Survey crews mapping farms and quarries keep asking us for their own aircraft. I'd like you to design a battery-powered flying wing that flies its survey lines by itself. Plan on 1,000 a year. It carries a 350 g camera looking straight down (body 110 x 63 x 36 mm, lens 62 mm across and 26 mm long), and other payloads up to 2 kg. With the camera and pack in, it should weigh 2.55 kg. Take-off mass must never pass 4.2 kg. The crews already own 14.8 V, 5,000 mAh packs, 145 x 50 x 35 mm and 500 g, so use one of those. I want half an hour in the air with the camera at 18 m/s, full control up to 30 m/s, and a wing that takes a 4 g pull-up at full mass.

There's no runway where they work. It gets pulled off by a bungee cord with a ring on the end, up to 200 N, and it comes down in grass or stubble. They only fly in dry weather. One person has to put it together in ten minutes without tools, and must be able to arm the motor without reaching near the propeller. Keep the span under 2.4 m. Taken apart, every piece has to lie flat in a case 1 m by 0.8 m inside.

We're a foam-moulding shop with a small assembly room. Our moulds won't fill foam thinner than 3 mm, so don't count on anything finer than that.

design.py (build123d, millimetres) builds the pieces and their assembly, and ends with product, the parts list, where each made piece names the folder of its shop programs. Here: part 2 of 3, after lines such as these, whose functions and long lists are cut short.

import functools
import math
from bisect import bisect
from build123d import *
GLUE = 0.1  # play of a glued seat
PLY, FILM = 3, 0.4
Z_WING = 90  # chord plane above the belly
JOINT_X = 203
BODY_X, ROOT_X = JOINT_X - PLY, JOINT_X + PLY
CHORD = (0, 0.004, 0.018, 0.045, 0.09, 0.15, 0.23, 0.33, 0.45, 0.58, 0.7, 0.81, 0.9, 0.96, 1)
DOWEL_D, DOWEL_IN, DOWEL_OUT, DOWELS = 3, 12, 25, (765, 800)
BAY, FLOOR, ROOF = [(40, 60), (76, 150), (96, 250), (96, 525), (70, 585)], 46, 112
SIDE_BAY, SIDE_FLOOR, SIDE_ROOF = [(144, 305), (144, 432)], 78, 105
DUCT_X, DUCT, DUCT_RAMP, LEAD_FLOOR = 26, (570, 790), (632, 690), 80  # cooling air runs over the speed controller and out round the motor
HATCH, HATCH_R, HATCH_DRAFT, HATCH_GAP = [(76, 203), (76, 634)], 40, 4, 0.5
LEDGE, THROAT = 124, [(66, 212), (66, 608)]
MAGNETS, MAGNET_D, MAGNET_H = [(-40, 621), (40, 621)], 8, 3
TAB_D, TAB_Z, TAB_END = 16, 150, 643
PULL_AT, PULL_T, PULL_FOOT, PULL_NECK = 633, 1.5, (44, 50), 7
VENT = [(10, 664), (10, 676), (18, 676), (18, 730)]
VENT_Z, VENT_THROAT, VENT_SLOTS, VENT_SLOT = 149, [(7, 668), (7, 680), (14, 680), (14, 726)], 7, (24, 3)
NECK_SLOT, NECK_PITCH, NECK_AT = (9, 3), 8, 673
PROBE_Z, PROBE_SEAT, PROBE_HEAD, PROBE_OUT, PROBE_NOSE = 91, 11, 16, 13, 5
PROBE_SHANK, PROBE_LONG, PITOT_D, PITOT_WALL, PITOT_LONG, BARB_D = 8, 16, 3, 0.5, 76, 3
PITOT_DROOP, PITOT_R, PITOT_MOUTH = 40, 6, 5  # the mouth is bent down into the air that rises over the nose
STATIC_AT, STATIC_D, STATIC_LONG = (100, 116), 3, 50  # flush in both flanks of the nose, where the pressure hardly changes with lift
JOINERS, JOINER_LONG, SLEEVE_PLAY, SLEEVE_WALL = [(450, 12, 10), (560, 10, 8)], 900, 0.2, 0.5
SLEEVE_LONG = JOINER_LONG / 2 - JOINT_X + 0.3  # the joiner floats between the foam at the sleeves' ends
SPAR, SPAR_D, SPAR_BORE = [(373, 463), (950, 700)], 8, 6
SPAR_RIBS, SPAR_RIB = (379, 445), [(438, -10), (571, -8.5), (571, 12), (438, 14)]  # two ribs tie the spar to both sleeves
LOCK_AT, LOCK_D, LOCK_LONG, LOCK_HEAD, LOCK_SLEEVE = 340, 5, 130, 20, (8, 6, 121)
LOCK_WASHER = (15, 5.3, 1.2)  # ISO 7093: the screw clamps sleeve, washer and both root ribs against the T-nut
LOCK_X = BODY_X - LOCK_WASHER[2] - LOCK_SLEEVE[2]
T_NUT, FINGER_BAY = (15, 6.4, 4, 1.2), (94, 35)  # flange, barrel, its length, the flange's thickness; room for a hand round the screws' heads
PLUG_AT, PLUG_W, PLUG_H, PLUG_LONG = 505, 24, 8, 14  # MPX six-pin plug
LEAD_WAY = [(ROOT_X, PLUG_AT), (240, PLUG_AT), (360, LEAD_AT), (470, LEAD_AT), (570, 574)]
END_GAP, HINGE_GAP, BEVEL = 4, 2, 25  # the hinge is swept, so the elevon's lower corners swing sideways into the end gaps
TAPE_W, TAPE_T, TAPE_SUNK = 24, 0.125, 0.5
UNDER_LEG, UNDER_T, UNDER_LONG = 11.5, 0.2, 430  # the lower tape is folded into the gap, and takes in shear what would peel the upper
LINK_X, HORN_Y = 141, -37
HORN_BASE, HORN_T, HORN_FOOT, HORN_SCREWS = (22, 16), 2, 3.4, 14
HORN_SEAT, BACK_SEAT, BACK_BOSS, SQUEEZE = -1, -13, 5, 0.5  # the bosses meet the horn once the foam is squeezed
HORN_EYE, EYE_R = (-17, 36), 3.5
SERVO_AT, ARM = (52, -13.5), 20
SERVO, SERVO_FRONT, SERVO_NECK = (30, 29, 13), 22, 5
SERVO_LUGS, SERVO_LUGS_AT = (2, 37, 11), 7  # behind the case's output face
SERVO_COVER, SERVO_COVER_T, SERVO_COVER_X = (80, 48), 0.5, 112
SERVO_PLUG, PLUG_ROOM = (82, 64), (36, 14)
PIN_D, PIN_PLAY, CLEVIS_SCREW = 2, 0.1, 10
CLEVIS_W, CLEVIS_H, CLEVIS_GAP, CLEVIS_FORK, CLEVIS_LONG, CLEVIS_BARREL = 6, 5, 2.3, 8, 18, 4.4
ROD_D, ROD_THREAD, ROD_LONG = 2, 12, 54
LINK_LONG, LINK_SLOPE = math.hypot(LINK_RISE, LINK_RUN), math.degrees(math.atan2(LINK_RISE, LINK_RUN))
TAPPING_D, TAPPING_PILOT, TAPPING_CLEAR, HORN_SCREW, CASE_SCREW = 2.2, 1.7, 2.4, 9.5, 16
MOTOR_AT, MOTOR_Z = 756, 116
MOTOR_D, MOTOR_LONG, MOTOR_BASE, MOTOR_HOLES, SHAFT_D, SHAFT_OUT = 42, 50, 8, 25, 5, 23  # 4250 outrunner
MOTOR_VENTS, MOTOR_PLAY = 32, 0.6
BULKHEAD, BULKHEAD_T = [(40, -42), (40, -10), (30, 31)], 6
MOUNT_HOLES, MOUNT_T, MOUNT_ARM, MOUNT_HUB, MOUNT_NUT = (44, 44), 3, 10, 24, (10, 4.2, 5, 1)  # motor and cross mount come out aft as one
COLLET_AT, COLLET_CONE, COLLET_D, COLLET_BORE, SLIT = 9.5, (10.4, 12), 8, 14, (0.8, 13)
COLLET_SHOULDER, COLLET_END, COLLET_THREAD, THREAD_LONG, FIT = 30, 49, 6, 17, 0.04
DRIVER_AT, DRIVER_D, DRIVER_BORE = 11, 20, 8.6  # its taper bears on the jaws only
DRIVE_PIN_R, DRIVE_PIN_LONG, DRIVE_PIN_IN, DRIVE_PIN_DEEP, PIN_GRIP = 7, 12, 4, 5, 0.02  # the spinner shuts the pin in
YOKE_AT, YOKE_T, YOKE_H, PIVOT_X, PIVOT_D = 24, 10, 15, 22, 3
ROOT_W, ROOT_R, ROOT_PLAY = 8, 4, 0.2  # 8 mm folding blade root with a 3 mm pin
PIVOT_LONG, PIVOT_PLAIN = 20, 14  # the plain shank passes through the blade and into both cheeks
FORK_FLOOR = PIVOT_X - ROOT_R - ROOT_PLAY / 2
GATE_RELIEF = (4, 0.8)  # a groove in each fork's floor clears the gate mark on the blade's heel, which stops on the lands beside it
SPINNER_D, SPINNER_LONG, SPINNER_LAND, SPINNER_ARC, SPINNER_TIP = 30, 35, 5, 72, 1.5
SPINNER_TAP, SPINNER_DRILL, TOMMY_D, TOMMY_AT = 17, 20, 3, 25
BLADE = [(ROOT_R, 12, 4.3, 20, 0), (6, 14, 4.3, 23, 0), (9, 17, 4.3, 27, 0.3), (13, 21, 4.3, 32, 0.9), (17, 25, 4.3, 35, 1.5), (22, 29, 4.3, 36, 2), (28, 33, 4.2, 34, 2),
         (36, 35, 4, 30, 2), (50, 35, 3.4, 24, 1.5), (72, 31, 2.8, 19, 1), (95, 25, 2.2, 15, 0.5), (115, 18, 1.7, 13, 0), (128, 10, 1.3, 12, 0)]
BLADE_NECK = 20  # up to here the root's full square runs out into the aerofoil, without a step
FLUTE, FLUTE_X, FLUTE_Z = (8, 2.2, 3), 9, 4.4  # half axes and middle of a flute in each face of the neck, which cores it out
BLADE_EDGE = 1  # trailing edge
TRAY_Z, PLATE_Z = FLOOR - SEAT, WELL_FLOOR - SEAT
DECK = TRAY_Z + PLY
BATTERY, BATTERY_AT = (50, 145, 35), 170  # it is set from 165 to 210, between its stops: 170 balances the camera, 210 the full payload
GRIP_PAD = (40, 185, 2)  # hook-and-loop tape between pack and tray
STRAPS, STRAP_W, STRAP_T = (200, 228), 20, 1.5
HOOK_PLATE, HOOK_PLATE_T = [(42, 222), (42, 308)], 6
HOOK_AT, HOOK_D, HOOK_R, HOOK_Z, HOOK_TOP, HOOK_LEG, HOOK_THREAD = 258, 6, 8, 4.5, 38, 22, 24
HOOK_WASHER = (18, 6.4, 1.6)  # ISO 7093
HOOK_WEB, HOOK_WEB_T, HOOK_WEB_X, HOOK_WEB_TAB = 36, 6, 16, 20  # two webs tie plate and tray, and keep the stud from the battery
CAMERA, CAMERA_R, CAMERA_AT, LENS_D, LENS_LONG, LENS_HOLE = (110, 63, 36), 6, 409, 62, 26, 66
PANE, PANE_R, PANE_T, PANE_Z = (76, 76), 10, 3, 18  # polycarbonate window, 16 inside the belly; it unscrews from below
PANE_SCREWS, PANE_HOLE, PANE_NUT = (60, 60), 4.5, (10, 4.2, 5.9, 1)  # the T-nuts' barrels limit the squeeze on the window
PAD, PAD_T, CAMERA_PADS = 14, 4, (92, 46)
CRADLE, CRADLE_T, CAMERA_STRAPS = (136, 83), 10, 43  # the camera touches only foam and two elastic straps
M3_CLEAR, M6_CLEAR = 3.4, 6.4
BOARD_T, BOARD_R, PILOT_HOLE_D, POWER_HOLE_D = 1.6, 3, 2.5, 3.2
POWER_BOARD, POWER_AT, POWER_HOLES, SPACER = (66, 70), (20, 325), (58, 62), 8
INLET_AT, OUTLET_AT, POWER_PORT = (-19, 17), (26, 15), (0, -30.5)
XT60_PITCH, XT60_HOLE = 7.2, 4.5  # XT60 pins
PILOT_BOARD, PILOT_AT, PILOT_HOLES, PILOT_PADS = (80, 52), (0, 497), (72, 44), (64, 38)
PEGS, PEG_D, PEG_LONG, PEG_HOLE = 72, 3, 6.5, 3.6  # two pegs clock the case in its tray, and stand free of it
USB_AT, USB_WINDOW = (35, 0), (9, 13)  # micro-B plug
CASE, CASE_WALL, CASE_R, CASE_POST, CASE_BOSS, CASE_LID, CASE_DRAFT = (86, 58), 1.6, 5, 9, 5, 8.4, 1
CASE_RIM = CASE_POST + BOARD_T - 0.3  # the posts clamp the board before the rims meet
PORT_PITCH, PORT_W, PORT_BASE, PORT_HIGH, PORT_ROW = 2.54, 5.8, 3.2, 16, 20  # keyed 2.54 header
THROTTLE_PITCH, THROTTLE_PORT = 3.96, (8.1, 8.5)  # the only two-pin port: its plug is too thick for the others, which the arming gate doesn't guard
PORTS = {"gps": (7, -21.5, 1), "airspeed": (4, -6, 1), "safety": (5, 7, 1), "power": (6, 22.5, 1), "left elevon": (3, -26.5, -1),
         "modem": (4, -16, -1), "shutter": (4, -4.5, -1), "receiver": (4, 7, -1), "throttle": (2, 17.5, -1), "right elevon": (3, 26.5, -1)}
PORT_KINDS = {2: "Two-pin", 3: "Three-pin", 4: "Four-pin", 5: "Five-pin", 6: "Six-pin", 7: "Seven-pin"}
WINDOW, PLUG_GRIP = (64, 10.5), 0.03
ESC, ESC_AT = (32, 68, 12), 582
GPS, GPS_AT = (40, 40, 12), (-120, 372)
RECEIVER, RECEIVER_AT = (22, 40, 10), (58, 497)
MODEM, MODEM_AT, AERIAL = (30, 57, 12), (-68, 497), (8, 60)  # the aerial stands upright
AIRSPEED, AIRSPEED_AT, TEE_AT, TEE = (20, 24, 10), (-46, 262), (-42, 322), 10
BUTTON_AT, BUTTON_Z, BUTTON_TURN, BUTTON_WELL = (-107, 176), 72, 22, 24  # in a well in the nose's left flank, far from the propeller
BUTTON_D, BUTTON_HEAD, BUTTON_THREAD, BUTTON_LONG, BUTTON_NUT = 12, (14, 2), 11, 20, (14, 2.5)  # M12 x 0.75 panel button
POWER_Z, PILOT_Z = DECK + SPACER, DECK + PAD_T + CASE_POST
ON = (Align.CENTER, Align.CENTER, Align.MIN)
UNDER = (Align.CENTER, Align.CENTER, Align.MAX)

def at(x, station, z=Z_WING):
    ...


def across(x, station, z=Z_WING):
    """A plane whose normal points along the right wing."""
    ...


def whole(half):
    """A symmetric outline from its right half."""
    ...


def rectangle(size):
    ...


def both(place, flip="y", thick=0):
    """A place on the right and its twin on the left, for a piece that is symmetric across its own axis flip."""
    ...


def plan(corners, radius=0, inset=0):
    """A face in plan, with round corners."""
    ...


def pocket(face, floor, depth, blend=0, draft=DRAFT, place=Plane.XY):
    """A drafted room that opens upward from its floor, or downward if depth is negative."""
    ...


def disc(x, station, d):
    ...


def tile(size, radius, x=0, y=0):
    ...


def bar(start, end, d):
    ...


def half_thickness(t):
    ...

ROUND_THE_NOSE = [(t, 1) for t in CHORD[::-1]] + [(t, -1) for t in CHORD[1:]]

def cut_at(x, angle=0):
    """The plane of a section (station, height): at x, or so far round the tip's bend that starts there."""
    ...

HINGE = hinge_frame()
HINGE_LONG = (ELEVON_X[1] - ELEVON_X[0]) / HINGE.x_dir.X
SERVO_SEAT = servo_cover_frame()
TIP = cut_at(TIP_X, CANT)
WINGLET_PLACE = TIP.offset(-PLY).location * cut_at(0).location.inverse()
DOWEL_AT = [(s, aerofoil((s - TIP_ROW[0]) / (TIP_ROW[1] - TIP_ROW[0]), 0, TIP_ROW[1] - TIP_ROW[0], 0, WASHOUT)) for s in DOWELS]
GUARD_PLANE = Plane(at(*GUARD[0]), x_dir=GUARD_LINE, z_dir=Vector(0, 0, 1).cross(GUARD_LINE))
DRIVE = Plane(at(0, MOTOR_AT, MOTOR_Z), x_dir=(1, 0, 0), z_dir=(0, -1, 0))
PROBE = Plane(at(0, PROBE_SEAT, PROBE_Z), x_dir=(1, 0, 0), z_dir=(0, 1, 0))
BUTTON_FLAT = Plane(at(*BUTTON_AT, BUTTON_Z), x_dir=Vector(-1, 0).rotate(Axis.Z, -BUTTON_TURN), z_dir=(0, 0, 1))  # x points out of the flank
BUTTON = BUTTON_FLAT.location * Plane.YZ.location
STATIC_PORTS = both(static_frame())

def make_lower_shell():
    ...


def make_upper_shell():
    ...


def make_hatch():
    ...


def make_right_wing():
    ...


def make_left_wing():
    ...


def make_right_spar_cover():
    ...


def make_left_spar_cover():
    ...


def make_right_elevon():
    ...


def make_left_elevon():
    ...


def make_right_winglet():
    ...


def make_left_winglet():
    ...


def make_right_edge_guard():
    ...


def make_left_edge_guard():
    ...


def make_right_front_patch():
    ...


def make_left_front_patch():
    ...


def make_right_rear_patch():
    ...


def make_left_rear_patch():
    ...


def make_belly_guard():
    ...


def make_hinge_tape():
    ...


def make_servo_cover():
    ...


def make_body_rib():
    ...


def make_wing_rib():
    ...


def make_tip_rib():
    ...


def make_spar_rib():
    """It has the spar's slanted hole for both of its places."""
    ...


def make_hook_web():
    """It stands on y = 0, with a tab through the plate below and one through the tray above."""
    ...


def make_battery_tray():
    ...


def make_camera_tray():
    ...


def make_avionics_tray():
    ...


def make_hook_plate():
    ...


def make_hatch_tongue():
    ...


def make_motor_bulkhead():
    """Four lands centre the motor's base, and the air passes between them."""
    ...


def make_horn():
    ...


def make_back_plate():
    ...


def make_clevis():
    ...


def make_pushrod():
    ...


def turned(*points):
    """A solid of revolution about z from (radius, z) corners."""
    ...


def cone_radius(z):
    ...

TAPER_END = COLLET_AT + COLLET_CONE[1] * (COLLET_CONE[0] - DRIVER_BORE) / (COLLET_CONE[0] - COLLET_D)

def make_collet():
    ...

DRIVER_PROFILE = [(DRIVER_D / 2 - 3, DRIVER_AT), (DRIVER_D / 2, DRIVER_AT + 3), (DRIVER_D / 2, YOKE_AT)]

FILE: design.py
def make_prop_driver():
    with BuildPart() as driver:
        add(turned((cone_radius(DRIVER_AT), DRIVER_AT), *DRIVER_PROFILE, (DRIVER_BORE / 2, YOKE_AT), (DRIVER_BORE / 2, TAPER_END)))
        with Locations((DRIVE_PIN_R, 0, YOKE_AT)):
            Hole((PIN_D - PIN_GRIP) / 2, DRIVE_PIN_DEEP)
    return driver.part


def make_yoke():
    """Its middle is the origin; the pivots lie along y."""
    with BuildPart() as yoke:
        with BuildSketch(Plane.XZ):
            SlotCenterToCenter(2 * PIVOT_X, YOKE_T)
            with GridLocations(2 * PIVOT_X, 0, 2, 1):
                Circle((PIVOT_D + PIN_PLAY) / 2, mode=Mode.SUBTRACT)
        extrude(amount=YOKE_H / 2, both=True)
        with GridLocations(2 * FORK_FLOOR + YOKE_T, 0, 2, 1):
            Box(YOKE_T, ROOT_W + ROOT_PLAY, YOKE_T, mode=Mode.SUBTRACT)
        with GridLocations(2 * FORK_FLOOR, 0, 2, 1):
            Box(2 * GATE_RELIEF[1], GATE_RELIEF[0], YOKE_T, mode=Mode.SUBTRACT)
        with Locations(Plane.XY.offset(-YOKE_T / 2).reverse()):
            CounterSinkHole(COLLET_D / 2, COLLET_D / 2 + 0.4, counter_sink_angle=90)
        with Locations((DRIVE_PIN_R, 0)):
            Hole((PIN_D + PIN_PLAY) / 2)
    return yoke.part


def make_spinner():
    with BuildPart() as spinner:
        with BuildSketch(Plane.XZ):
            with BuildLine():
                Polyline((SPINNER_TIP, SPINNER_LONG), (0, SPINNER_LONG), (0, 0), (SPINNER_D / 2, 0), (SPINNER_D / 2, SPINNER_LAND))
                RadiusArc((SPINNER_D / 2, SPINNER_LAND), (SPINNER_TIP, SPINNER_LONG), -SPINNER_ARC)
            make_face()
        revolve(axis=Axis.Z)
        Cylinder(COLLET_THREAD / 2, SPINNER_TAP, align=ON, mode=Mode.SUBTRACT)  # M6
        Cylinder(COLLET_THREAD / 2 - 0.5, SPINNER_DRILL, align=ON, mode=Mode.SUBTRACT)
        Cone(COLLET_THREAD / 2 + 0.4, COLLET_THREAD / 2, 0.4, align=ON, mode=Mode.SUBTRACT)
        with Locations(Plane.YZ.shift_origin((0, 0, TOMMY_AT))):
            Hole(TOMMY_D / 2)
    return spinner.part


def blade_section(x, chord, thick, angle, rake):
    """The leading edge is toward +y and forward (-z); the cambered side faces forward. In the neck each point is drawn toward its place on the root's square."""
    a = math.radians(angle)
    place = Plane((x, 0, rake), x_dir=(0, -math.cos(a), math.sin(a)), z_dir=(1, 0, 0))
    square = (1 + math.cos(math.pi * min((x - ROOT_R) / (BLADE_NECK - ROOT_R), 1))) / 2
    camber, nose = min(0.035 * chord, x / 25), CHORD[3]

    def point(t, side):
        height = 4 * camber * t * (1 - t) + side * ((thick - 0.3 * BLADE_EDGE) * half_thickness(t) + BLADE_EDGE * t / 2)
        on_foil = place.from_local_coords(((t - 0.45) * chord, height))
        on_root = Vector(x, ROOT_W * (0.5 - max(t - nose, 0) / (1 - nose)), -side * ROOT_R * min(math.sqrt(t / nose), 1))
        return on_foil + (on_root - on_foil) * square

    front, rear = ROUND_THE_NOSE.index((nose, 1)), ROUND_THE_NOSE.index((nose, -1))
    runs = ROUND_THE_NOSE[:front + 1], ROUND_THE_NOSE[front:rear + 1], ROUND_THE_NOSE[rear:]
    curves = [Edge.make_spline([point(*p) for p in run], parameters=[1 - side * math.sqrt(t) for t, side in run]) for run in runs]
    return Wire([*curves, Edge.make_line(point(1, -1), point(1, 1))])


@functools.cache
def blade_form():
    """The pivot lies along y, the blade along x, and z is aft. The square heel stops it open, the root's back stops it folded."""
    flute = scale(Solid.make_sphere(1), FLUTE, mode=Mode.PRIVATE)
    with BuildPart() as blade:
        with BuildSketch(Plane.XZ) as root:
            Rectangle(2 * ROOT_R, 2 * ROOT_R)
            fillet(root.vertices().group_by(Axis.X)[0].sort_by(Axis.Y)[-1], ROOT_R)
        extrude(amount=ROOT_W / 2, both=True)
        add(Solid.make_loft([blade_section(*row) for row in BLADE]))
        with Locations(*((FLUTE_X, 0, side * FLUTE_Z) for side in (1, -1))):
            add(flute, mode=Mode.SUBTRACT)
    return blade.part


def make_blade():
    with BuildPart() as blade:
        add(blade_form())
        with Locations(Plane.XZ):
            Hole((PIVOT_D + PIN_PLAY) / 2)
    return blade.part


# ---------------------------------------------------------------- Fittings

def make_vent():
    """A framed grille, standing on z = 0."""
    first, last = (s for _, s in VENT_THROAT[-2:])
    with BuildPart() as vent:
        extrude(plan(whole(VENT), 2), 3.5, taper=1)
        add(pocket(plan(whole(VENT), 2, inset=1.7), 1.8, 3), mode=Mode.SUBTRACT)
        with BuildSketch():
            with Locations(at(0, (first + last) / 2, 0)):
                with GridLocations(0, (last - first) / VENT_SLOTS, 1, VENT_SLOTS):
                    SlotOverall(*VENT_SLOT)
            with Locations(at(0, NECK_AT, 0)):
                with GridLocations(NECK_PITCH, 0, 2, 1):
                    SlotOverall(*NECK_SLOT, rotation=90)
        extrude(amount=3, mode=Mode.SUBTRACT)
    return vent.part


def pull_foot():
    """The foot's plan, from its front edge aft to the neck."""
    return plan(whole([(PULL_FOOT[0] / 2, -PULL_FOOT[1]), (PULL_FOOT[0] / 2, -PULL_NECK)]), 3)


def make_hatch_pull():
    """The upright's rear lies in y = 0; the foot's underside is z = 0."""
    high, out = TAB_Z - LEDGE + PULL_T, TAB_END - PULL_AT
    with BuildPart() as pull:
        with BuildSketch(Plane.YZ) as profile:
            Polygon((0, 0), (PULL_NECK, 0), (PULL_NECK, PULL_T), (PULL_T, PULL_T), (PULL_T, high + PULL_T), (TAB_D / 2 - out, high + PULL_T),
                    (TAB_D / 2 - out, high), (0, high), align=None)
            for corner, radius in (((0, 0), 2), ((PULL_T, PULL_T), 1), ((PULL_T, high + PULL_T), 2), ((0, high), 1)):
                fillet(profile.vertices().sort_by_distance((*corner, 0))[0], radius * PULL_T)
        extrude(amount=TAB_D / 2, both=True)
        extrude(pull_foot(), PULL_T)
        with BuildSketch(Plane.XY.offset(high)):
            with Locations((0, TAB_D / 2 - out)):
                Circle(TAB_D / 2)
                Rectangle(TAB_D, TAB_D, align=(Align.CENTER, Align.MIN), mode=Mode.SUBTRACT)
        extrude(amount=PULL_T)
    return pull.part


def make_probe_fitting():
    with BuildPart() as fitting:
        Cylinder(PROBE_SHANK / 2, PROBE_LONG, align=UNDER)
        chamfer(fitting.edges().sort_by(Axis.Z)[0], 0.5)
        Cylinder(PROBE_HEAD / 2, PROBE_OUT, align=ON)
        fillet(fitting.edges().sort_by(Axis.Z)[-1], PROBE_NOSE)
        Hole((PITOT_D + GLUE) / 2)
    return fitting.part


def make_pitot_tube():
    """The hose's end is the origin, and the mouth is bent toward +y."""
    with BuildPart() as tube:
        with BuildLine(Plane.YZ) as path:
            Line((0, 0), (0, PITOT_LONG))
            bend = JernArc((0, PITOT_LONG), (0, 1), PITOT_R, -PITOT_DROOP)
            Line(bend @ 1, bend @ 1 + (bend % 1) * PITOT_MOUTH)
        with BuildSketch():
            Circle(PITOT_D / 2)
            Circle(PITOT_D / 2 - PITOT_WALL, mode=Mode.SUBTRACT)
        sweep(path=path.line)
    return tube.part


def make_launch_hook():
    """The threaded end is the origin, and the hook opens aft."""
    drop = HOOK_TOP - HOOK_Z
    with BuildPart() as hook:
        with BuildLine(Plane.YZ) as path:
            FilletPolyline((0, 0), (0, -drop), (-HOOK_R - HOOK_LEG, -drop), radius=HOOK_R)
        with BuildSketch():
            Circle(HOOK_D / 2)
        sweep(path=path.line)
    return hook.part


def make_cross_mount():
    with BuildPart() as mount:
        with BuildSketch():
            Circle(MOUNT_HUB / 2)
            with PolarLocations(0, 2, 45, 180):
                SlotCenterToCenter(math.hypot(*MOUNT_HOLES), MOUNT_ARM)
            Circle(SHAFT_D, mode=Mode.SUBTRACT)
            with PolarLocations(MOTOR_HOLES / 2, 4, 45):  # motor base: four M3 on a 25 circle
                Circle(M3_CLEAR / 2, mode=Mode.SUBTRACT)
            with Locations(*rectangle(MOUNT_HOLES)):
                Circle(M3_CLEAR / 2, mode=Mode.SUBTRACT)
        extrude(amount=MOUNT_T)
    return mount.part


# ---------------------------------------------------------------- Boards and case

def bare_board(size, holes, hole_d):
    with BuildPart() as board:
        with BuildSketch():
            RectangleRounded(*size, BOARD_R)
            with Locations(*rectangle(holes)):
                Circle(hole_d / 2, mode=Mode.SUBTRACT)
        extrude(amount=BOARD_T)
    return board.part


def make_autopilot_board():
    return bare_board(PILOT_BOARD, PILOT_HOLES, PILOT_HOLE_D)


def make_power_board():
    with BuildPart() as board:
        add(bare_board(POWER_BOARD, POWER_HOLES, POWER_HOLE_D))
        with Locations(INLET_AT, OUTLET_AT), GridLocations(0, XT60_PITCH, 1, 2):
            Hole(XT60_HOLE / 2)
    return board.part


def case_form(high):
    return pocket(tile(CASE, CASE_R), 0, high, blend=1.5, draft=CASE_DRAFT)


def case_half(high, post, hole, hole_from):
    """A tray on z = 0 with four posts."""
    with BuildPart() as tray:
        add(case_form(high))
        add(pocket(tile([v - 2 * CASE_WALL for v in CASE], CASE_R - CASE_WALL), CASE_WALL, high, blend=0.4, draft=CASE_DRAFT), mode=Mode.SUBTRACT)
        with BuildSketch(Plane.XY.offset(CASE_WALL)):
            with Locations(*rectangle(PILOT_HOLES)):
                Circle(CASE_BOSS / 2)
        extrude(amount=post - CASE_WALL, taper=CASE_DRAFT)
        for x, y in rectangle(PILOT_HOLES):
            add(pocket(disc(x, -y, hole), hole_from, high + 2, draft=0.5), mode=Mode.SUBTRACT)
    return tray.part


def case_pegs():
    peg = turned((0, 0), (0, -PEG_LONG), (PEG_D / 2 - 0.6, -PEG_LONG), (PEG_D / 2 - 0.1, 0.5 - PEG_LONG), (PEG_D / 2, 0))
    return [Pos(side * PEGS / 2, 0) * peg for side in (1, -1)]


def make_autopilot_case():
    with BuildPart() as case:
        add(case_half(CASE_RIM, CASE_POST, TAPPING_PILOT, CASE_WALL))
        add(case_pegs())
    return case.part


def make_autopilot_lid():
    """Its top is z = 0; it is fitted upside down."""
    with BuildPart() as lid:
        add(case_half(CASE_LID, CASE_LID, TAPPING_CLEAR, -1))
        with BuildSketch():
            with GridLocations(0, 2 * PORT_ROW, 1, 2):
                RectangleRounded(*WINDOW, 1)
            with Locations(USB_AT):
                RectangleRounded(*USB_WINDOW, 1)
        extrude(amount=2 * CASE_WALL, mode=Mode.SUBTRACT)
    return lid.part


# ---------------------------------------------------------------- Bought parts

def make_tube(d, bore, long):
    with BuildPart() as tube:
        Cylinder(d / 2, long, align=ON)
        if bore:
            Hole(bore / 2)
    return tube.part


def make_screw(d, long, head, high):
    with BuildPart() as screw:
        Cylinder(head / 2, high, align=ON)
        fillet(screw.edges().sort_by(Axis.Z)[-1], high / 2)
        Cylinder(d / 2, long, align=UNDER)
        chamfer(screw.edges().sort_by(Axis.Z)[0], d / 8)
        with BuildSketch(Plane.XY.offset(high)):
            RegularPolygon(d / 3, 6)
        extrude(amount=-0.6 * high, mode=Mode.SUBTRACT)
    return screw.part


def make_thumb_screw(d, long, head):
    with BuildPart() as screw:
        Cylinder(head / 2, 8, align=ON)
        with PolarLocations(head / 2 + 0.4, 12):
            Cylinder(1.2, 8, align=ON, mode=Mode.SUBTRACT)
        Cylinder(d / 2, long, align=UNDER)
        chamfer(screw.edges().sort_by(Axis.Z)[0], d / 8)
    return screw.part


def make_nut(d, flats, high, collar=0):
    with BuildPart() as nut:
        with BuildSketch():
            RegularPolygon(flats / 2, 6, major_radius=False)
        extrude(amount=high)
        if collar:
            Cylinder(flats / 2 - 0.2, high + collar, align=ON)
        Hole(d / 2)
    return nut.part


def make_spacer():
    with BuildPart() as spacer:
        with BuildSketch():
            RegularPolygon(5.5 / 2, 6, major_radius=False)
        extrude(amount=SPACER)
        with Locations((0, 0, SPACER)):
            Hole(1.5, SPACER - 2)
        Cylinder(1.5, SPACER, align=UNDER)
    return spacer.part


def make_t_nut(d, flange, barrel, long, thick):
    with BuildPart() as nut:
        Cylinder(flange / 2, thick, align=ON)
        Cylinder(barrel / 2, long, align=UNDER)
        Hole(d / 2)
    return nut.part


def make_motor_stator():
    with BuildPart() as stator:
        Cylinder(MOTOR_D / 2, MOTOR_BASE, align=UNDER)
        chamfer(stator.edges().sort_by(Axis.Z)[-1], 2)
        with Locations((0, -MOTOR_D / 2 - 2)):  # lead outlet
            Box(18, 10, MOTOR_BASE, align=UNDER)
        Cylinder(7.5, MOTOR_LONG - 9, align=UNDER)  # bearing tube
        with Locations((0, 0, -MOTOR_LONG / 2)):
            with PolarLocations(12, 12):  # wound teeth
                Box(10, 3.4, 26)
            with PolarLocations(16.6, 12):
                Box(1.2, 6.6, 24)
        with PolarLocations(MOTOR_HOLES / 2, 4, 45):
            Hole(1.5, MOTOR_BASE - 1)
        with PolarLocations(MOTOR_VENTS / 2, 4):
            Hole(2.5, MOTOR_BASE)
        Hole(SHAFT_D / 2 + 0.02)
    return stator.part


def make_motor_rotor():
    with BuildPart() as rotor:
        add(turned((0, -MOTOR_LONG), (MOTOR_D / 2 - 4, -MOTOR_LONG), (MOTOR_D / 2, 4 - MOTOR_LONG), (MOTOR_D / 2, -MOTOR_BASE - 1), (19.8, -MOTOR_BASE - 1),
                   (19.8, 5 - MOTOR_LONG), (5, 5 - MOTOR_LONG), (5, 8.9 - MOTOR_LONG), (SHAFT_D / 2, 8.9 - MOTOR_LONG), (SHAFT_D / 2, 0.1), (4, 0.1), (4, 1),
                   (SHAFT_D / 2, 1), (SHAFT_D / 2, SHAFT_OUT - 0.4), (SHAFT_D / 2 - 0.4, SHAFT_OUT), (0, SHAFT_OUT)))
        with Locations((0, 0, -MOTOR_LONG / 2)):
            with PolarLocations(19, 14):  # magnets
                Box(2, 6, 25)
        with Locations((0, 0, -MOTOR_LONG)):
            with PolarLocations(11.5, 6):
                Cylinder(4, 5, align=ON, mode=Mode.SUBTRACT)
    return rotor.part


def make_servo_case():
    """Its shaft is the x axis, and the arm's middle is the origin."""
    with BuildPart() as case:
        with Locations((-SERVO_NECK - SERVO[0] / 2, SERVO_FRONT - SERVO[1] / 2)):
            Box(*SERVO)
            fillet(case.edges().filter_by(Axis.X), 1)
            with Locations((SERVO[0] / 2 - SERVO_LUGS_AT, 0)):
                Box(*SERVO_LUGS)
        add(bar(Vector(-SERVO_NECK - 8, 0), Vector(0, 0), 5.1), mode=Mode.SUBTRACT)
    return case.part


def make_servo_output():
    with BuildPart() as output:
        with BuildSketch(Plane.YZ):
            with Locations((0, ARM / 2)):
                SlotCenterToCenter(ARM, 5.5, rotation=90)
            with Locations((0, ARM)):
                Circle((PIN_D + PIN_PLAY) / 2, mode=Mode.SUBTRACT)
        extrude(amount=HORN_T / 2, both=True)
        add(bar(Vector(0.1 - SERVO_NECK, 0), Vector(HORN_T / 2, 0), 8))
        add(bar(Vector(-SERVO_NECK - 7.9, 0), Vector(HORN_T, 0), 5))
    return output.part


def make_box_unit(size, radius=2):
    with BuildPart() as unit:
        Box(*size, align=ON)
        fillet(unit.edges().filter_by(Axis.Z), radius)
    return unit.part


def make_battery():
    with BuildPart() as battery:
        Box(*BATTERY, align=ON)
        fillet(battery.edges().filter_by(Axis.Y), 3)
    return battery.part


def make_band(place, inside):
    """A closed strap round the corners inside."""
    with BuildPart() as band:
        with BuildSketch(place) as loop:
            Polygon(*inside, align=None)
            room = loop.face()
            offset(amount=STRAP_T)
            add(room, mode=Mode.SUBTRACT)
        extrude(amount=STRAP_W / 2, both=True)
    return band.part


def make_battery_strap():
    return make_band(Plane.XZ, whole([(BATTERY[0] / 2, -PLY), (BATTERY[0] / 2, GRIP_PAD[2] + BATTERY[2])]))


def make_camera_strap():
    return make_band(Plane.YZ, whole([(CRADLE[1] / 2, -PLY), (CRADLE[1] / 2, CRADLE_T), (CAMERA[1] / 2, PAD_T + CAMERA[2])]))


def make_under_tape():
    """In the hinge's frame, about its middle: one leg on the wing's rear face, the other on the elevon's bevel."""
    half, lean, t = HINGE_GAP / 2, math.radians(BEVEL), UNDER_T
    foot = Vector(-half - UNDER_LEG * math.sin(lean), -UNDER_LEG * math.cos(lean))
    with BuildPart() as tape:
        with BuildSketch(Plane.YZ):
            Polygon((half, -UNDER_LEG), (half, 0), (-half, 0), foot, foot + Vector(math.cos(lean), -math.sin(lean)) * t,
                    (t * (1 - math.sin(lean)) / math.cos(lean) - half, -t), (half - t, -t), (half - t, -UNDER_LEG), align=None)
        extrude(amount=UNDER_LONG / 2, both=True)
    return tape.part


def make_speed_controller():
    with BuildPart() as esc:
        add(make_box_unit(ESC))
        with Locations((0, -6, ESC[2])):  # heat sink
            with GridLocations(4, 0, 7, 1):
                Box(1.5, 40, 4, align=ON)
    return esc.part


def make_camera():
    with BuildPart() as camera:
        add(make_box_unit(CAMERA, CAMERA_R))
        Cylinder(LENS_D / 2, LENS_LONG, align=UNDER)
        with Locations((0, 0, -LENS_LONG)):
            Cone(LENS_D / 2 - 6, LENS_D / 4, 3, align=ON, mode=Mode.SUBTRACT)
    return camera.part


def make_modem():
    with BuildPart() as modem:
        add(make_box_unit(MODEM))
        with Locations((MODEM[0] / 2 - 6, 6 - MODEM[1] / 2, MODEM[2])):
            Cylinder(AERIAL[0] / 2, AERIAL[1], align=ON)
    return modem.part

def make_airspeed_sensor():
    with BuildPart() as sensor:
        add(make_box_unit(AIRSPEED))
        for x in (-4, 4):  # hose barbs
            add(bar(Vector(x, 0, 6), Vector(x, -AIRSPEED[1] / 2 - 6, 6), 3))
    return sensor.part


def make_hose_tee():
    with BuildPart() as tee:
        Box(6, 6, 6, align=ON)
        add([bar(Vector(-TEE, 0, 3), Vector(TEE, 0, 3), BARB_D), bar(Vector(0, 0, 3), Vector(0, TEE, 3), BARB_D)])
    return tee.part


def make_safety_button():
    """The panel's face is z = 0."""
    with BuildPart() as button:
        Cylinder(BUTTON_HEAD[0] / 2, BUTTON_HEAD[1], align=ON)
        chamfer(button.edges().sort_by(Axis.Z)[-1], BUTTON_HEAD[1] / 2)
        Cylinder(BUTTON_D / 2 - 1.5, BUTTON_HEAD[1] + 1.5, align=ON)
        Cylinder(BUTTON_D / 2, BUTTON_THREAD, align=UNDER)
        Cylinder(BUTTON_D / 2 - 1, BUTTON_LONG, align=UNDER)
    return button.part


def make_socket(wide, deep, base, high):
    """A keyed socket on z = 0."""
    with BuildPart() as socket:
        add(make_box_unit((wide, deep, high), 1))
        with Locations((0, 0, base)):
            Box(wide - 1.6, deep - 1.6, high, align=ON, mode=Mode.SUBTRACT)
            Box(1.6, deep, high, align=(Align.CENTER, Align.MIN, Align.MIN), mode=Mode.SUBTRACT)
    return socket.part


def make_plug(wide, deep, base, high, top, grip=PLUG_GRIP):
    """The plug in that socket."""
    with BuildPart() as plug:
        with Locations((0, 0, base)):
            Box(wide - 1.6 + grip, deep - 1.6 + grip, high - base, align=ON)
            Box(1.4, deep / 2, high - base, align=(Align.CENTER, Align.MIN, Align.MIN))
        with Locations((0, 0, high)):
            add(make_box_unit((wide, deep, top - high), 1))
    return plug.part


def make_xt60(*top):
    """The socket, or with top its plug. The chamfered end, toward +x, is minus."""
    wide, deep = XT60[:2]
    with BuildPart() as part:
        add(make_plug(*XT60, *top) if top else make_socket(*XT60))
        with Locations(*(Pos(wide / 2, side * deep / 2, XT60[3] if top else 0) * Rot(0, 0, 45) for side in (1, -1))):
            Box(3.5, 3.5, XT60[2], align=ON, mode=Mode.SUBTRACT)
    return part.part


def header(pins):
    wide, deep = THROTTLE_PORT if pins == 2 else (pins * PORT_PITCH + 0.2, PORT_W)
    return wide, deep, PORT_BASE, 11


XT60, XT60_TOP = (16, 8.2, 8, 16), 24
MPX = (PLUG_W, PLUG_H, PLUG_LONG - 6, PLUG_LONG)


# ---------------------------------------------------------------- Places of the copies

def in_hinge(y, z, x=LINK_X):
    return HINGE.location * Pos(x, y, z)


def port(name):
    return at(PILOT_AT[0] + PORTS[name][1], PILOT_AT[1] - PORTS[name][2] * PORT_ROW, PILOT_Z + BOARD_T)


def on_power_board(spot, z=0):
    return at(*POWER_AT, POWER_Z + BOARD_T + z) + Vector(spot)


def clevis_sides(way):
    """The outer (1) or inner (-1) cheek of each clevis."""
    return [place for end in (ARM_END, HORN_END) for place in both(end * Rot(0, 90 * way, 0) * Pos(0, 0, CLEVIS_W / 2))]


def headers(pins):
    return [Pos(port(name)) for name in PORTS if PORTS[name][0] == pins] + [Pos(on_power_board(POWER_PORT))] * (pins == 6)


ARM_END = in_hinge(SERVO_AT[0], SERVO_AT[1] + ARM) * Rot(180 - LINK_SLOPE, 0, 0)
HORN_END = in_hinge(*HORN_EYE) * Rot(-LINK_SLOPE, 0, 0)
CLEVISES = both(ARM_END, "x") + both(HORN_END, "x")
HUB = DRIVE.location * Pos(0, 0, YOKE_AT + YOKE_T / 2)
PIVOTS = [HUB * Rot(0, 0, a) * Pos(PIVOT_X, 0) for a in (0, 180)]
SPAR_PLANE = Plane(at(*SPAR[0]), z_dir=at(*SPAR[1]) - at(*SPAR[0]))
SPAR_LONG = round((at(*SPAR[1]) - at(*SPAR[0])).length)
MOTOR_SCREWS = [DRIVE.location * Rot(0, 0, 45 + 90 * k) * Pos(MOTOR_HOLES / 2, 0, MOUNT_T) for k in range(4)]
MOUNT_SCREWS = [DRIVE.location * Pos(p) for p in rectangle(MOUNT_HOLES)]
POWER_SCREWS = [Pos(at(*POWER_AT, DECK) + Vector(p)) for p in rectangle(POWER_HOLES)]
OVER = Rot(180, 0, 0)
LID_TOP = PILOT_Z + BOARD_T + CASE_LID
PITOT = PROBE.offset(PROBE_OUT - PITOT_LONG)
PANE_HOLES = [Pos(at(0, CAMERA_AT, PANE_Z) + Vector(p)) for p in rectangle(PANE_SCREWS)]
ROOT_SOCKETS = both(across(JOINT_X - PLUG_LONG, PLUG_AT))
SERVO_SOCKET = in_hinge(SERVO_PLUG[1], SERVO_AT[1] + (SERVO[2] - PORT_W) / 2, SERVO_PLUG[0]) * Plane.YZ.location
HANDS = (("Right", 1, 1), ("Left", 2, -1))


# ---------------------------------------------------------------- Wiring and assembly

def hand(v, side):
    return [side * v.X, v.Y, v.Z]


def copies(name, *numbers):
    return [f"{name}-{n}" for n in numbers]


def on_autopilot(kind):
    """The copies of its sockets or plugs."""
    counts = [pins for pins, _, _ in PORTS.values()]
    return [f"{size} {kind}-{k + 1}" for pins, size in PORT_KINDS.items() for k in range(counts.count(pins))]


def lead(d, colour, *corners):
    """A cable through corners, which are rounded to a little over three diameters."""
    ways = [(b - a).normalized() for a, b in zip(corners, corners[1:])]
    points = [(corners[0], ways[0])]
    for corner, before, after in zip(corners[1:], ways, ways[1:]):
        back = 3.3 * d * math.tan(math.radians(before.get_angle(after)) / 2)
        points += [(corner - before * back, before), (corner + after * back, after)]
    points.append((corners[-1], ways[-1]))
    return {"d": d, "finish": f"{colour} rubber", "through": [["frame", list(p), list(way)] for p, way in points]}


def three_wires(*corners):
    """Signal, plus and minus, side by side."""
    return [lead(1.2, colour, *(p + Vector(0.8, 0.8, 0.8) * k for p in corners)) for k, colour in ((-1, "orange"), (0, "red"), (1, "brown"))]


def rising(name, high):
    """From a plug on the autopilot up to the height high."""
    plug = port(name) + Vector(0, 0, PORT_HIGH)
    return plug, Vector(plug.X, plug.Y, high)


def signal(name, high, *corners, d=2.5, colour="grey"):
    return lead(d, colour, *rising(name, high), *corners)


def wiring():
    battery_end, esc_front, esc_rear, esc_z = BATTERY_AT + BATTERY[1] / 2, ESC_AT - ESC[1] / 2, ESC_AT + ESC[1] / 2, FLOOR + ESC[2] / 2
    inlet, outlet, supply = on_power_board(INLET_AT, XT60_TOP), on_power_board(OUTLET_AT, XT60_TOP), on_power_board(POWER_PORT, PORT_HIGH)
    up, cables = lambda p, z: Vector(p.X, p.Y, z), []
    for k, colour in enumerate(("red", "black")):
        pitch, x, side, high = Vector(0, XT60_PITCH * (k - 0.5)), 8 - 16 * k, 84 - 7 * k, 104 - 5 * k
        out, turn = outlet - pitch, esc_front - 13.5 - 5 * k
        cables += [lead(4, colour, at(x - 14, battery_end, 70), at(x - 14, battery_end + 14, 70), at(x - 14, battery_end + 14, high), up(inlet + pitch, high), inlet + pitch),
                   lead(4, colour, out, up(out, 97), Vector(side, out.Y, 97), Vector(side, out.Y, esc_z), at(side, turn, esc_z), at(x, turn, esc_z), at(x, esc_front, esc_z))]
    for x, colour in ((-6, "red"), (0, "yellow"), (6, "black")):  # they lie on the duct's floor, 10 under the motor's can
        cables.append(lead(4, colour, at(x, esc_rear, esc_z), at(x, DUCT_RAMP[0], esc_z), at(x, DUCT_RAMP[1], LEAD_FLOOR + 2.5), at(x, MOTOR_AT - 14, LEAD_FLOOR + 2.5),
                           at(x, MOTOR_AT - MOTOR_BASE / 2, MOTOR_Z - MOTOR_D / 2 - 7)))
    for name, _, side in HANDS:
        near, socket, plug, servo = ((SERVO_SOCKET * Pos(0, 0, z)).position for z in (-12, 0, PORT_HIGH, LINK_X - SERVO_NECK - SERVO[0] - SERVO_PLUG[0]))
        way = [at(JOINT_X + PLUG_LONG, PLUG_AT), at(ROOT_X + 18, PLUG_AT), *(at(x, s, Z_WING + 4) for x, s in LEAD_WAY[1:]), near, socket]
        cables += three_wires(*rising(f"{name.lower()} elevon", Z_WING + 2), at(side * 90, PLUG_AT, Z_WING), at(side * (JOINT_X - PLUG_LONG), PLUG_AT))
        for run in (way, (plug, servo)):
            cables += three_wires(*(Vector(hand(p, side)) for p in run))
    pitot, static = (at(AIRSPEED_AT[0] + x, AIRSPEED_AT[1] + AIRSPEED[1] / 2 + 6, DECK + 6) for x in (-4, 4))
    tee, camera_z = at(*TEE_AT, DECK + 3), DECK + PAD_T + CAMERA[2] / 2
    for place, (_, _, side) in zip(STATIC_PORTS, HANDS):
        end, bend = ((place * Pos(0, 0, STATIC_LONG + z)).position for z in (0, 14))
        cables.append(lead(4, "white", end, bend, at(side * 56, 200, 72), at(side * 70, 260, 72), at(side * 70, TEE_AT[1], DECK + 3), tee + Vector(side * TEE, 0)))
    button, behind = ((BUTTON * Pos(0, 0, -BUTTON_LONG - z)).position for z in (0, 14))
    return cables + [
        signal("power", 106, at(64, 440, 106), at(64, 372, 106), up(supply, 106), supply, d=3.5, colour="red"),
        signal("throttle", 92, at(0, esc_front - 10, 92), at(0, esc_front - 10, esc_z + 3), at(0, esc_front, esc_z + 3), colour="orange"),
        signal("gps", 103, at(-80, 440, 103), at(-80, GPS_AT[1], SIDE_FLOOR + 6), at(GPS_AT[0] + GPS[0] / 2, GPS_AT[1], SIDE_FLOOR + 6), d=3.5),
        signal("receiver", 100, at(*RECEIVER_AT, 100), at(*RECEIVER_AT, DECK + RECEIVER[2])),
        signal("modem", 100, at(MODEM_AT[0], MODEM_AT[1] - 16, 100), at(MODEM_AT[0], MODEM_AT[1] - 16, DECK + MODEM[2])),
        signal("shutter", 116, at(-56, 450, 116), at(-74, CAMERA_AT, camera_z), at(-CAMERA[0] / 2, CAMERA_AT, camera_z), colour="black"),
        signal("airspeed", 107, at(-46, 470, 107), at(-48, 466, 64), at(-63, 440, 62), at(-63, 362, 62), at(AIRSPEED_AT[0], 340, 68), at(*AIRSPEED_AT, 68),
               at(*AIRSPEED_AT, DECK + AIRSPEED[2])),
        *three_wires(*rising("safety", 111), at(-50, 462, 111), at(-90, 455, 108), at(-90, 410, BUTTON_Z), at(-90, 250, BUTTON_Z), behind, button),
        lead(4, "white", PITOT.origin, at(0, 84, PROBE_Z), at(-32, 104, PROBE_Z), at(-36, 170, DECK + 8), pitot + Vector(-30, 50),
             pitot + Vector(-30, -20), pitot + Vector(0, -20), pitot),
        lead(4, "white", tee + Vector(0, TEE), static)]


def put(names, way=None, travel=60, **more):
    return {"put": [names] if isinstance(names, str) else names, **({"from": list(way), "travel": travel} if way is not None else {}), **more}


UP, DOWN, AFT, AHEAD = (0, 0, 1), (0, 0, -1), (0, -1, 0), (0, 1, 0)


def wing_steps(name, n, side):
    up, down, span, out = hand(HINGE.z_dir, side), hand(-HINGE.z_dir, side), hand(HINGE.x_dir, side), hand(-TIP.z_dir, side)
    ends, rod = (2 * n - 1, 2 * n), hand(Plane(HORN_END).y_dir, side)
    return [{"group": f"{name} rib", "steps": [put(f"Wing rib-{n}"), put([f"T-nut-{n}", f"Root plug-{n}"], (side, 0, 0), 30)]},
            {"group": f"{name} elevon", "steps": [put(f"{name} elevon-1"), put(f"Horn-{n}", up), put(f"Back plate-{n}", down), put(copies("Horn screw", *ends), up)]},
            {"group": f"{name} rod", "steps": [put(f"Pushrod-{n}"), *(put(f"{piece}-{k}", [way * v for v in rod], 15)
                                                                      for piece in ("Rod nut", "Clevis") for k, way in ((n, 1), (n + 2, -1)))]},
            {"group": f"{name} servo plug", "steps": [put(f"Servo socket-{n}"), put(f"Servo plug-{n}", span, 15)]},
            {"group": f"{name} spars", "steps": [put(copies("Spar rib", n, n + 2)), put([f"Front sleeve-{n}", f"Rear sleeve-{n}"], (-side, 0, 0), 100),
                                                 put(f"Spar-{n}", hand(SPAR_PLANE.z_dir, side), 100)]},
            {"group": f"{name} wing", "steps": [
                put(f"{name} wing-1"), put(f"@{name} spars", DOWN),
                put(f"{name} spar cover-1", DOWN), put([f"Servo-{n}", f"Servo arm-{n}"], down), put(f"@{name} servo plug", down), put(f"Servo cover-{n}", DOWN),
                put(f"@{name} rib", (-side, 0, 0)), put(copies("Winglet dowel", *ends), out), put(f"Tip rib-{n}", out), put(f"{name} winglet-1", out),
                put(f"{name} edge guard-1", hand(GUARD_PLANE.z_dir, side), 80), put(f"@{name} elevon", AFT, 140), put(f"Hinge tape-{n}", up, 8),
                put(f"Under tape-{n}", down, 30), put(f"@{name} rod", up), put(copies("Clevis screw", n, n + 2), span, 12), put(copies("Clevis nut", n, n + 2), [-v for v in span], 6)]}]


def assembly_order():
    four = (1, 2, 3, 4)
    sockets, plugs = on_autopilot("socket"), on_autopilot("plug")
    return [
        put("Lower shell-1"),
        {"group": "hook", "steps": [put("Launch hook-1"), *(put(c, UP, 30) for c in ("Hook nut-1", "Hook washer-1", "Hook plate-1", "Hook washer-2", "Hook lock nut-1")),
                                    put(copies("Hook web", 1, 2), UP, 30)]},
        put("@hook", UP, 120),
        {"group": "power board", "steps": [put("Power board-1"), put(["Battery socket-1", "Controller socket-1", "Six-pin socket-2"], UP)]},
        {"group": "battery tray", "steps": [put("Battery tray-1"), put([*copies("Board spacer", *four), *copies("Battery stop", 1, 2), "Grip pad-1", "Airspeed sensor-1", "Hose tee-1"], UP),
                                            put(copies("Tray nut", *four), DOWN)]},
        {"group": "camera tray", "steps": [put("Camera tray-1"), put(["Camera cradle-1", *copies("Damping pad", *four)], UP)]},
        {"group": "autopilot board", "steps": [put("Autopilot board-1"), put(sockets, UP)]},
        {"group": "autopilot", "steps": [put("Autopilot case-1"), put("@autopilot board", UP), put("Autopilot lid-1", UP), put(copies("Case screw", *four), UP)]},
        {"group": "avionics tray", "steps": [put("Avionics tray-1"), put([*copies("Damping pad", 5, 6, 7, 8), "Modem-1", "Radio receiver-1"], UP), put("@autopilot", UP)]},
        put("@battery tray", UP, 100), put("@camera tray", UP, 100), put("@avionics tray", UP, 100),
        put("Speed controller-1", UP), *(put(f"Static port-{n}", -Plane(place).z_dir) for n, place in enumerate(STATIC_PORTS, 1)),
        {"group": "bulkhead", "steps": [put("Motor bulkhead-1"), put(copies("Mount nut", *four), AHEAD, 20)]}, put("@bulkhead", UP),
        {"group": "button", "steps": [put("Button plate-1"), put("Safety button-1", BUTTON_FLAT.x_dir, 30), put("Button nut-1", -BUTTON_FLAT.x_dir, 30)]}, put("@button", UP),
        put(["Front guide-1", "Rear guide-1", *copies("Lock sleeve", 1, 2)], UP),
        put("Upper shell-1", UP, 100),
        {"group": "motor", "steps": [put(["Motor stator-1", "Motor rotor-1"]), put("Cross mount-1", AFT), put(copies("Motor screw", *four), AFT)]},
        put("@motor", AFT, 90), put(copies("Mount screw", *four), AFT),
        put("Satellite receiver-1", path=[[0, 0, 9], [90, 0, 0], [0, 0, 90]]),
        put("@power board", UP, 130), put(copies("Board screw", *four), UP, 130), put([*plugs, "Six-pin plug-2", "Controller plug-1"], UP, 120),
        *(put(f"{piece}-{n}", (side, 0, 0)) for piece in ("Lock washer", "Body rib", "Root socket") for _, n, side in HANDS),
        put(["Vent-1", *copies("Magnet", 1, 2), *(f"{name} {end} patch-1" for name, _, _ in HANDS for end in ("front", "rear"))], UP),
        {"group": "window frame", "steps": [put("Window frame-1"), put(copies("Window nut", *four), UP, 20)]}, put("@window frame", DOWN), put("Belly guard-1", DOWN),
        put("Lens window-1", DOWN), put(copies("Window screw", *four), DOWN), put("Probe fitting-1", AHEAD), put("Pitot tube-1", AHEAD, 90),
        *(step for side in HANDS for step in wing_steps(*side)),
        put(["Front joiner-1", "Rear joiner-1"], (1, 0, 0), 700),
        *(put(f"@{name} wing", (side, 0, 0), 280) for name, _, side in HANDS),
        *(put(f"Wing screw-{n}", path=[[-side * (LOCK_LONG + 5), 0, 0], [0, 0, 100]]) for _, n, side in HANDS),
        put("Collet-1", AFT), {"group": "driver", "steps": [put("Prop driver-1"), put("Drive pin-1", AFT)]}, put("@driver", AFT),
        {"group": "propeller", "steps": [put("Yoke-1"), *(step for _, n, side in HANDS for step in (
            put(f"Blade-{n}", (side, 0, 0)), put(f"Pivot screw-{n}", (0, 0, side)), put(f"Pivot nut-{n}", (0, 0, -side))))]},
        put("@propeller", AFT), put("Spinner-1", AFT),
        put("Camera-1", UP, 160), put(copies("Camera strap", 1, 2), in_place="threaded"),
        put("Battery-1", path=[[0, 0, 26], [0, -117, 0], [0, 0, 100]]), put(copies("Battery strap", 1, 2), in_place="threaded"), put("Battery plug-1", UP, 120),
        {"group": "hatch", "steps": [put("Hatch-1"), put(["Hatch tongue-1", *copies("Magnet", 3, 4)], DOWN), put("Hatch pull-1", DOWN)]},
        put("@hatch", turn={"at": list(at(0, HATCH[0][1], LEDGE)), "axis": [1, 0, 0], "angle": -6}, path=[[0, -18, 2], [0, 0, 80]])]


def all_joins():
    glued = {"Lower shell-1": ["Upper shell-1", "Battery tray-1", "Camera tray-1", "Avionics tray-1", "Hook plate-1", "Motor bulkhead-1", "Front guide-1", "Rear guide-1",
                               "Window frame-1", "Belly guard-1", "Speed controller-1", "Satellite receiver-1", "Button plate-1",
                               *copies("Static port", 1, 2), *copies("Lock sleeve", 1, 2), *copies("Body rib", 1, 2)],
             "Upper shell-1": ["Motor bulkhead-1", "Front guide-1", "Rear guide-1", "Vent-1", "Probe fitting-1", "Button plate-1",
                               *copies("Magnet", 1, 2), *copies("Lock sleeve", 1, 2), *copies("Body rib", 1, 2),
                               *(f"{name} {end} patch-1" for name, _, _ in HANDS for end in ("front", "rear"))],
             "Hatch-1": ["Hatch tongue-1", "Hatch pull-1", *copies("Magnet", 3, 4)], "Probe fitting-1": ["Pitot tube-1"],
             "Battery tray-1": ["Airspeed sensor-1", "Hose tee-1", "Grip pad-1", *copies("Battery stop", 1, 2), *copies("Hook web", 1, 2)],
             "Hook plate-1": copies("Hook web", 1, 2), "Window frame-1": copies("Window nut", 1, 2, 3, 4),
             "Camera tray-1": ["Camera cradle-1", *copies("Damping pad", 1, 2, 3, 4)], "Motor bulkhead-1": copies("Mount nut", 1, 2, 3, 4),
             "Avionics tray-1": ["Modem-1", "Radio receiver-1", *copies("Damping pad", 5, 6, 7, 8)], "Autopilot case-1": copies("Damping pad", 5, 6, 7, 8)}
    # The collet is a clamp that the spinner draws shut along a taper. Motor, mount and board screws and the rod nuts are set with thread-locker.
    joins = [["Collet-1", "Motor rotor-1", "clamp"], ["Drive pin-1", "Prop driver-1", "press"], ["Magnet-1", "Magnet-3", "magnet"], ["Magnet-2", "Magnet-4", "magnet"],
             *(join for name in ("Battery", "Controller") for join in ([f"{name} socket-1", "Power board-1", "solder"], [f"{name} plug-1", f"{name} socket-1", "press"])),
             *([strap, held, "tie"] for load in ("Battery", "Camera") for strap in copies(f"{load} strap", 1, 2) for held in (f"{load}-1", f"{load} tray-1")),
             *([f"Servo plug-{n}", f"Servo socket-{n}", "press"] for _, n, _ in HANDS)]
    for socket, plug in zip(on_autopilot("socket"), on_autopilot("plug")):
        joins += [[socket, "Autopilot board-1", "solder"], [plug, socket, "press"]]
    joins += [["Six-pin socket-2", "Power board-1", "solder"], ["Six-pin plug-2", "Six-pin socket-2", "press"]]
    for name, n, _ in HANDS:
        dowels = copies("Winglet dowel", 2 * n - 1, 2 * n)
        glued |= {f"{name} wing-1": [f"{name} spar cover-1", f"{name} edge guard-1", *dowels,
                                     *(f"{piece}-{n}" for piece in ("Front sleeve", "Rear sleeve", "Spar", "Servo", "Servo socket", "Wing rib", "Tip rib", "Hinge tape", "Under tape"))],
                  **{rib: [f"{piece}-{n}" for piece in ("Front sleeve", "Rear sleeve", "Spar")] for rib in copies("Spar rib", n, n + 2)},
                  f"{name} spar cover-1": [f"{piece}-{n}" for piece in ("Front sleeve", "Rear sleeve", "Spar", "Servo cover")],
                  f"{name} winglet-1": [f"Tip rib-{n}", *dowels], f"{name} elevon-1": [f"Hinge tape-{n}", f"Under tape-{n}"],
                  f"Wing rib-{n}": [f"Root plug-{n}", f"T-nut-{n}"], f"Body rib-{n}": [f"Root socket-{n}", f"Lock washer-{n}"]}
    return [[a, b, "glue"] for a, others in glued.items() for b in others] + joins


def made(name, material, finish, **more):
    return {name: {"folder": name.lower().replace(" ", "_"), "material": material, "finish": finish, **more}}


def bought(name, what, finish=None, grams=None, **more):
    return {name: {"bought": what, **({"finish": finish, "grams": grams} if finish else {}), **more}}


def thread(male, d, pitch, start, end):
    return {"male": male, "d": d, "pitch": pitch, "from": list(start), "to": list(end)}


WHITE, BLACK, ORANGE = "#f0f0ec plastic", "#333333 plastic", "#f59022 paint"

if __name__ == "__main__":
    foam = {"Upper shell": make_upper_shell(), "Lower shell": make_lower_shell(), "Hatch": make_hatch(),
            "Right wing": make_right_wing(), "Left wing": make_left_wing(),
            "Right spar cover": make_right_spar_cover(), "Left spar cover": make_left_spar_cover(),
            "Right elevon": make_right_elevon(), "Left elevon": make_left_elevon(),
            "Right winglet": make_right_winglet(), "Left winglet": make_left_winglet()}
    tubes = {name: (d, bore, long) for name, d, bore, long in [
        *((f"{end} joiner", d, bore, JOINER_LONG) for end, (_, d, bore) in zip(("Front", "Rear"), JOINERS)),
        *((f"{end} {kind}", d + 2 * SLEEVE_WALL, d + SLEEVE_PLAY, long) for end, (_, d, _) in zip(("Front", "Rear"), JOINERS)
          for kind, long in (("guide", 2 * JOINT_X), ("sleeve", SLEEVE_LONG))),
        ("Spar", SPAR_D, SPAR_BORE, SPAR_LONG), ("Lock sleeve", *LOCK_SLEEVE),
        ("Winglet dowel", DOWEL_D, 0, DOWEL_IN + PLY + DOWEL_OUT)]}
    carbon = {name: make_tube(*size) for name, size in tubes.items()}
    front, rear = JOINERS[0][0], JOINERS[1][0]
    assembly = Compound(children=[
        Location() * foam["Lower shell"],  # Lower shell-1
        Location() * foam["Upper shell"],  # Upper shell-1
        Location() * foam["Hatch"],  # Hatch-1
        Location() * foam["Right wing"],  # Right wing-1
        Location() * foam["Left wing"],  # Left wing-1
        Location() * foam["Right spar cover"],  # Right spar cover-1
        Location() * foam["Left spar cover"],  # Left spar cover-1
        Location() * foam["Right elevon"],  # Right elevon-1
        Location() * foam["Left elevon"],  # Left elevon-1
        both(WINGLET_PLACE, "x")[0] * foam["Right winglet"],  # Right winglet-1
        both(WINGLET_PLACE, "x")[1] * foam["Left winglet"],  # Left winglet-1
        both(GUARD_PLANE, "x")[0] * make_right_edge_guard(),  # Right edge guard-1
        both(GUARD_PLANE, "x")[1] * make_left_edge_guard(),  # Left edge guard-1
        Location() * make_right_front_patch(),  # Right front patch-1
        Location() * make_left_front_patch(),  # Left front patch-1
        Location() * make_right_rear_patch(),  # Right rear patch-1
        Location() * make_left_rear_patch(),  # Left rear patch-1
        Location() * make_belly_guard(),  # Belly guard-1
        Pos(0, 0, VENT_Z) * make_vent(),  # Vent-1
        Pos(0, 0, LEDGE) * make_hatch_tongue(),  # Hatch tongue-1
        Pos(at(0, PULL_AT, LEDGE - PULL_T)) * make_hatch_pull(),  # Hatch pull-1
        *[Pos(at(x, s, z)) * make_tube(MAGNET_D, 0, MAGNET_H) for z in (LEDGE - MAGNET_H, LEDGE) for x, s in MAGNETS],  # Magnet
        *[place * make_body_rib() for place in both(cut_at(JOINT_X), "z", PLY)],  # Body rib
        *[place * make_wing_rib() for place in both(cut_at(ROOT_X), "z", PLY)],  # Wing rib
        *[place * make_tip_rib() for place in both(TIP.offset(-PLY), "z", PLY)],  # Tip rib
        *[place * carbon["Winglet dowel"] for place in sum(zip(*(both(TIP.location * Pos(*p, -PLY - DOWEL_OUT)) for p in DOWEL_AT)), ())],  # Winglet dowel
        across(-JOINER_LONG / 2, front).location * carbon["Front joiner"],  # Front joiner-1
        across(-JOINER_LONG / 2, rear).location * carbon["Rear joiner"],  # Rear joiner-1
        across(-JOINT_X, front).location * carbon["Front guide"],  # Front guide-1
        across(-JOINT_X, rear).location * carbon["Rear guide"],  # Rear guide-1
        *[place * carbon["Front sleeve"] for place in both(across(JOINT_X, front))],  # Front sleeve
        *[place * carbon["Rear sleeve"] for place in both(across(JOINT_X, rear))],  # Rear sleeve
        *[place * carbon["Spar"] for place in both(SPAR_PLANE)],  # Spar
        *[place * make_spar_rib() for x in SPAR_RIBS for place in both(cut_at(x + PLY / 2), "z", PLY)],  # Spar rib
        *[place * carbon["Lock sleeve"] for place in both(across(LOCK_X, LOCK_AT))],  # Lock sleeve
        *[place * make_tube(*LOCK_WASHER) for place in both(across(BODY_X - LOCK_WASHER[2], LOCK_AT))],  # Lock washer
        *[place * make_t_nut(LOCK_D, *T_NUT) for place in both(across(ROOT_X, LOCK_AT))],  # T-nut
        *[place * make_thumb_screw(LOCK_D, LOCK_LONG, LOCK_HEAD) for place in both(across(LOCK_X, LOCK_AT).location * OVER)],  # Wing screw
        *[place * make_socket(*MPX) for place in ROOT_SOCKETS],  # Root socket
        *[place * make_plug(*MPX, 2 * PLUG_LONG, grip=0) for place in ROOT_SOCKETS],  # Root plug
        *[place * make_hinge_tape() for place in both(HINGE, "z", TAPE_T)],  # Hinge tape
        *[place * make_under_tape() for place in both(in_hinge(0, 0, HINGE_LONG / 2), "x")],  # Under tape
        *[place * make_servo_cover() for place in both(SERVO_SEAT.offset(-SERVO_COVER_T))],  # Servo cover
        *[place * make_servo_case() for place in both(in_hinge(*SERVO_AT), "z")],  # Servo
        *[place * make_servo_output() for place in both(in_hinge(*SERVO_AT))],  # Servo arm
        *[place * make_socket(*header(3)) for place in both(SERVO_SOCKET, "x")],  # Servo socket
        *[place * make_plug(*header(3), PORT_HIGH) for place in both(SERVO_SOCKET, "x")],  # Servo plug
        *[place * make_horn() for place in both(in_hinge(HORN_Y, HORN_SEAT), "x")],  # Horn
        *[place * make_back_plate() for place in both(in_hinge(HORN_Y, BACK_SEAT + SQUEEZE), "x")],  # Back plate
        *[place * Pos(side * HORN_SCREWS / 2, 0) * make_screw(TAPPING_D, HORN_SCREW, 4.2, 1.8) for place in both(in_hinge(HORN_Y, HORN_SEAT + HORN_T), "x") for side in (1, -1)],  # Horn screw
        *[place * make_clevis() for place in CLEVISES],  # Clevis
        *[place * make_screw(PIN_D, CLEVIS_SCREW, 4, 1.6) for place in clevis_sides(1)],  # Clevis screw
        *[place * make_nut(PIN_D, 4, 1.6, 0.6) for place in clevis_sides(-1)],  # Clevis nut
        *[place * Pos(0, CLEVIS_LONG) * Rot(-90, 0, 0) * make_nut(ROD_D, 4, 1.6) for place in CLEVISES],  # Rod nut
        *[place * make_pushrod() for place in both(HORN_END * Rot(-90, 0, 0) * Pos(0, 0, (LINK_LONG - ROD_LONG) / 2))],  # Pushrod
        DRIVE.offset(-BULKHEAD_T).location * make_motor_bulkhead(),  # Motor bulkhead-1
        *[place * Pos(0, 0, -BULKHEAD_T) * OVER * make_t_nut(3, *MOUNT_NUT) for place in MOUNT_SCREWS],  # Mount nut
        *[place * Pos(0, 0, MOUNT_T) * make_screw(3, 10, 5.7, 1.65) for place in MOUNT_SCREWS],  # Mount screw
        DRIVE.location * make_cross_mount(),  # Cross mount-1
        DRIVE.location * make_motor_stator(),  # Motor stator-1
        DRIVE.location * make_motor_rotor(),  # Motor rotor-1
        *[place * make_screw(3, 8, 5.7, 1.65) for place in MOTOR_SCREWS],  # Motor screw
        DRIVE.location * make_collet(),  # Collet-1
        DRIVE.location * make_prop_driver(),  # Prop driver-1
        DRIVE.location * Pos(DRIVE_PIN_R, 0, YOKE_AT - DRIVE_PIN_IN) * make_tube(PIN_D, 0, DRIVE_PIN_LONG),  # Drive pin-1
        HUB * make_yoke(),  # Yoke-1
        DRIVE.offset(YOKE_AT + YOKE_T).location * make_spinner(),  # Spinner-1
        *[place * make_blade() for place in PIVOTS],  # Blade
        *[place * Rot(-90, 0, 0) * Pos(0, 0, YOKE_H / 2) * make_screw(PIVOT_D, PIVOT_LONG, 5.5, 3) for place in PIVOTS],  # Pivot screw
        *[place * Rot(90, 0, 0) * Pos(0, 0, YOKE_H / 2) * make_nut(3, 5.5, 2.4, 1.6) for place in PIVOTS],  # Pivot nut
        Pos(0, 0, PLATE_Z) * make_hook_plate(),  # Hook plate-1
        Pos(at(0, HOOK_AT, HOOK_TOP)) * make_launch_hook(),  # Launch hook-1
        *[Pos(at(0, HOOK_AT, z)) * make_tube(*HOOK_WASHER) for z in (PLATE_Z - HOOK_WASHER[2], PLATE_Z + HOOK_PLATE_T)],  # Hook washer
        Pos(at(0, HOOK_AT, PLATE_Z - HOOK_WASHER[2])) * OVER * make_nut(HOOK_D, 10, 5.2),  # Hook nut-1
        Pos(at(0, HOOK_AT, PLATE_Z + HOOK_PLATE_T + HOOK_WASHER[2])) * make_nut(HOOK_D, 10, 5.2, 1.8),  # Hook lock nut-1
        *[across(side * HOOK_WEB_X - HOOK_WEB_T / 2, HOOK_AT, PLATE_Z + HOOK_PLATE_T).location * make_hook_web() for side in (1, -1)],  # Hook web
        Pos(0, 0, TRAY_Z) * make_battery_tray(),  # Battery tray-1
        Pos(0, 0, TRAY_Z) * make_camera_tray(),  # Camera tray-1
        Pos(0, 0, TRAY_Z) * make_avionics_tray(),  # Avionics tray-1
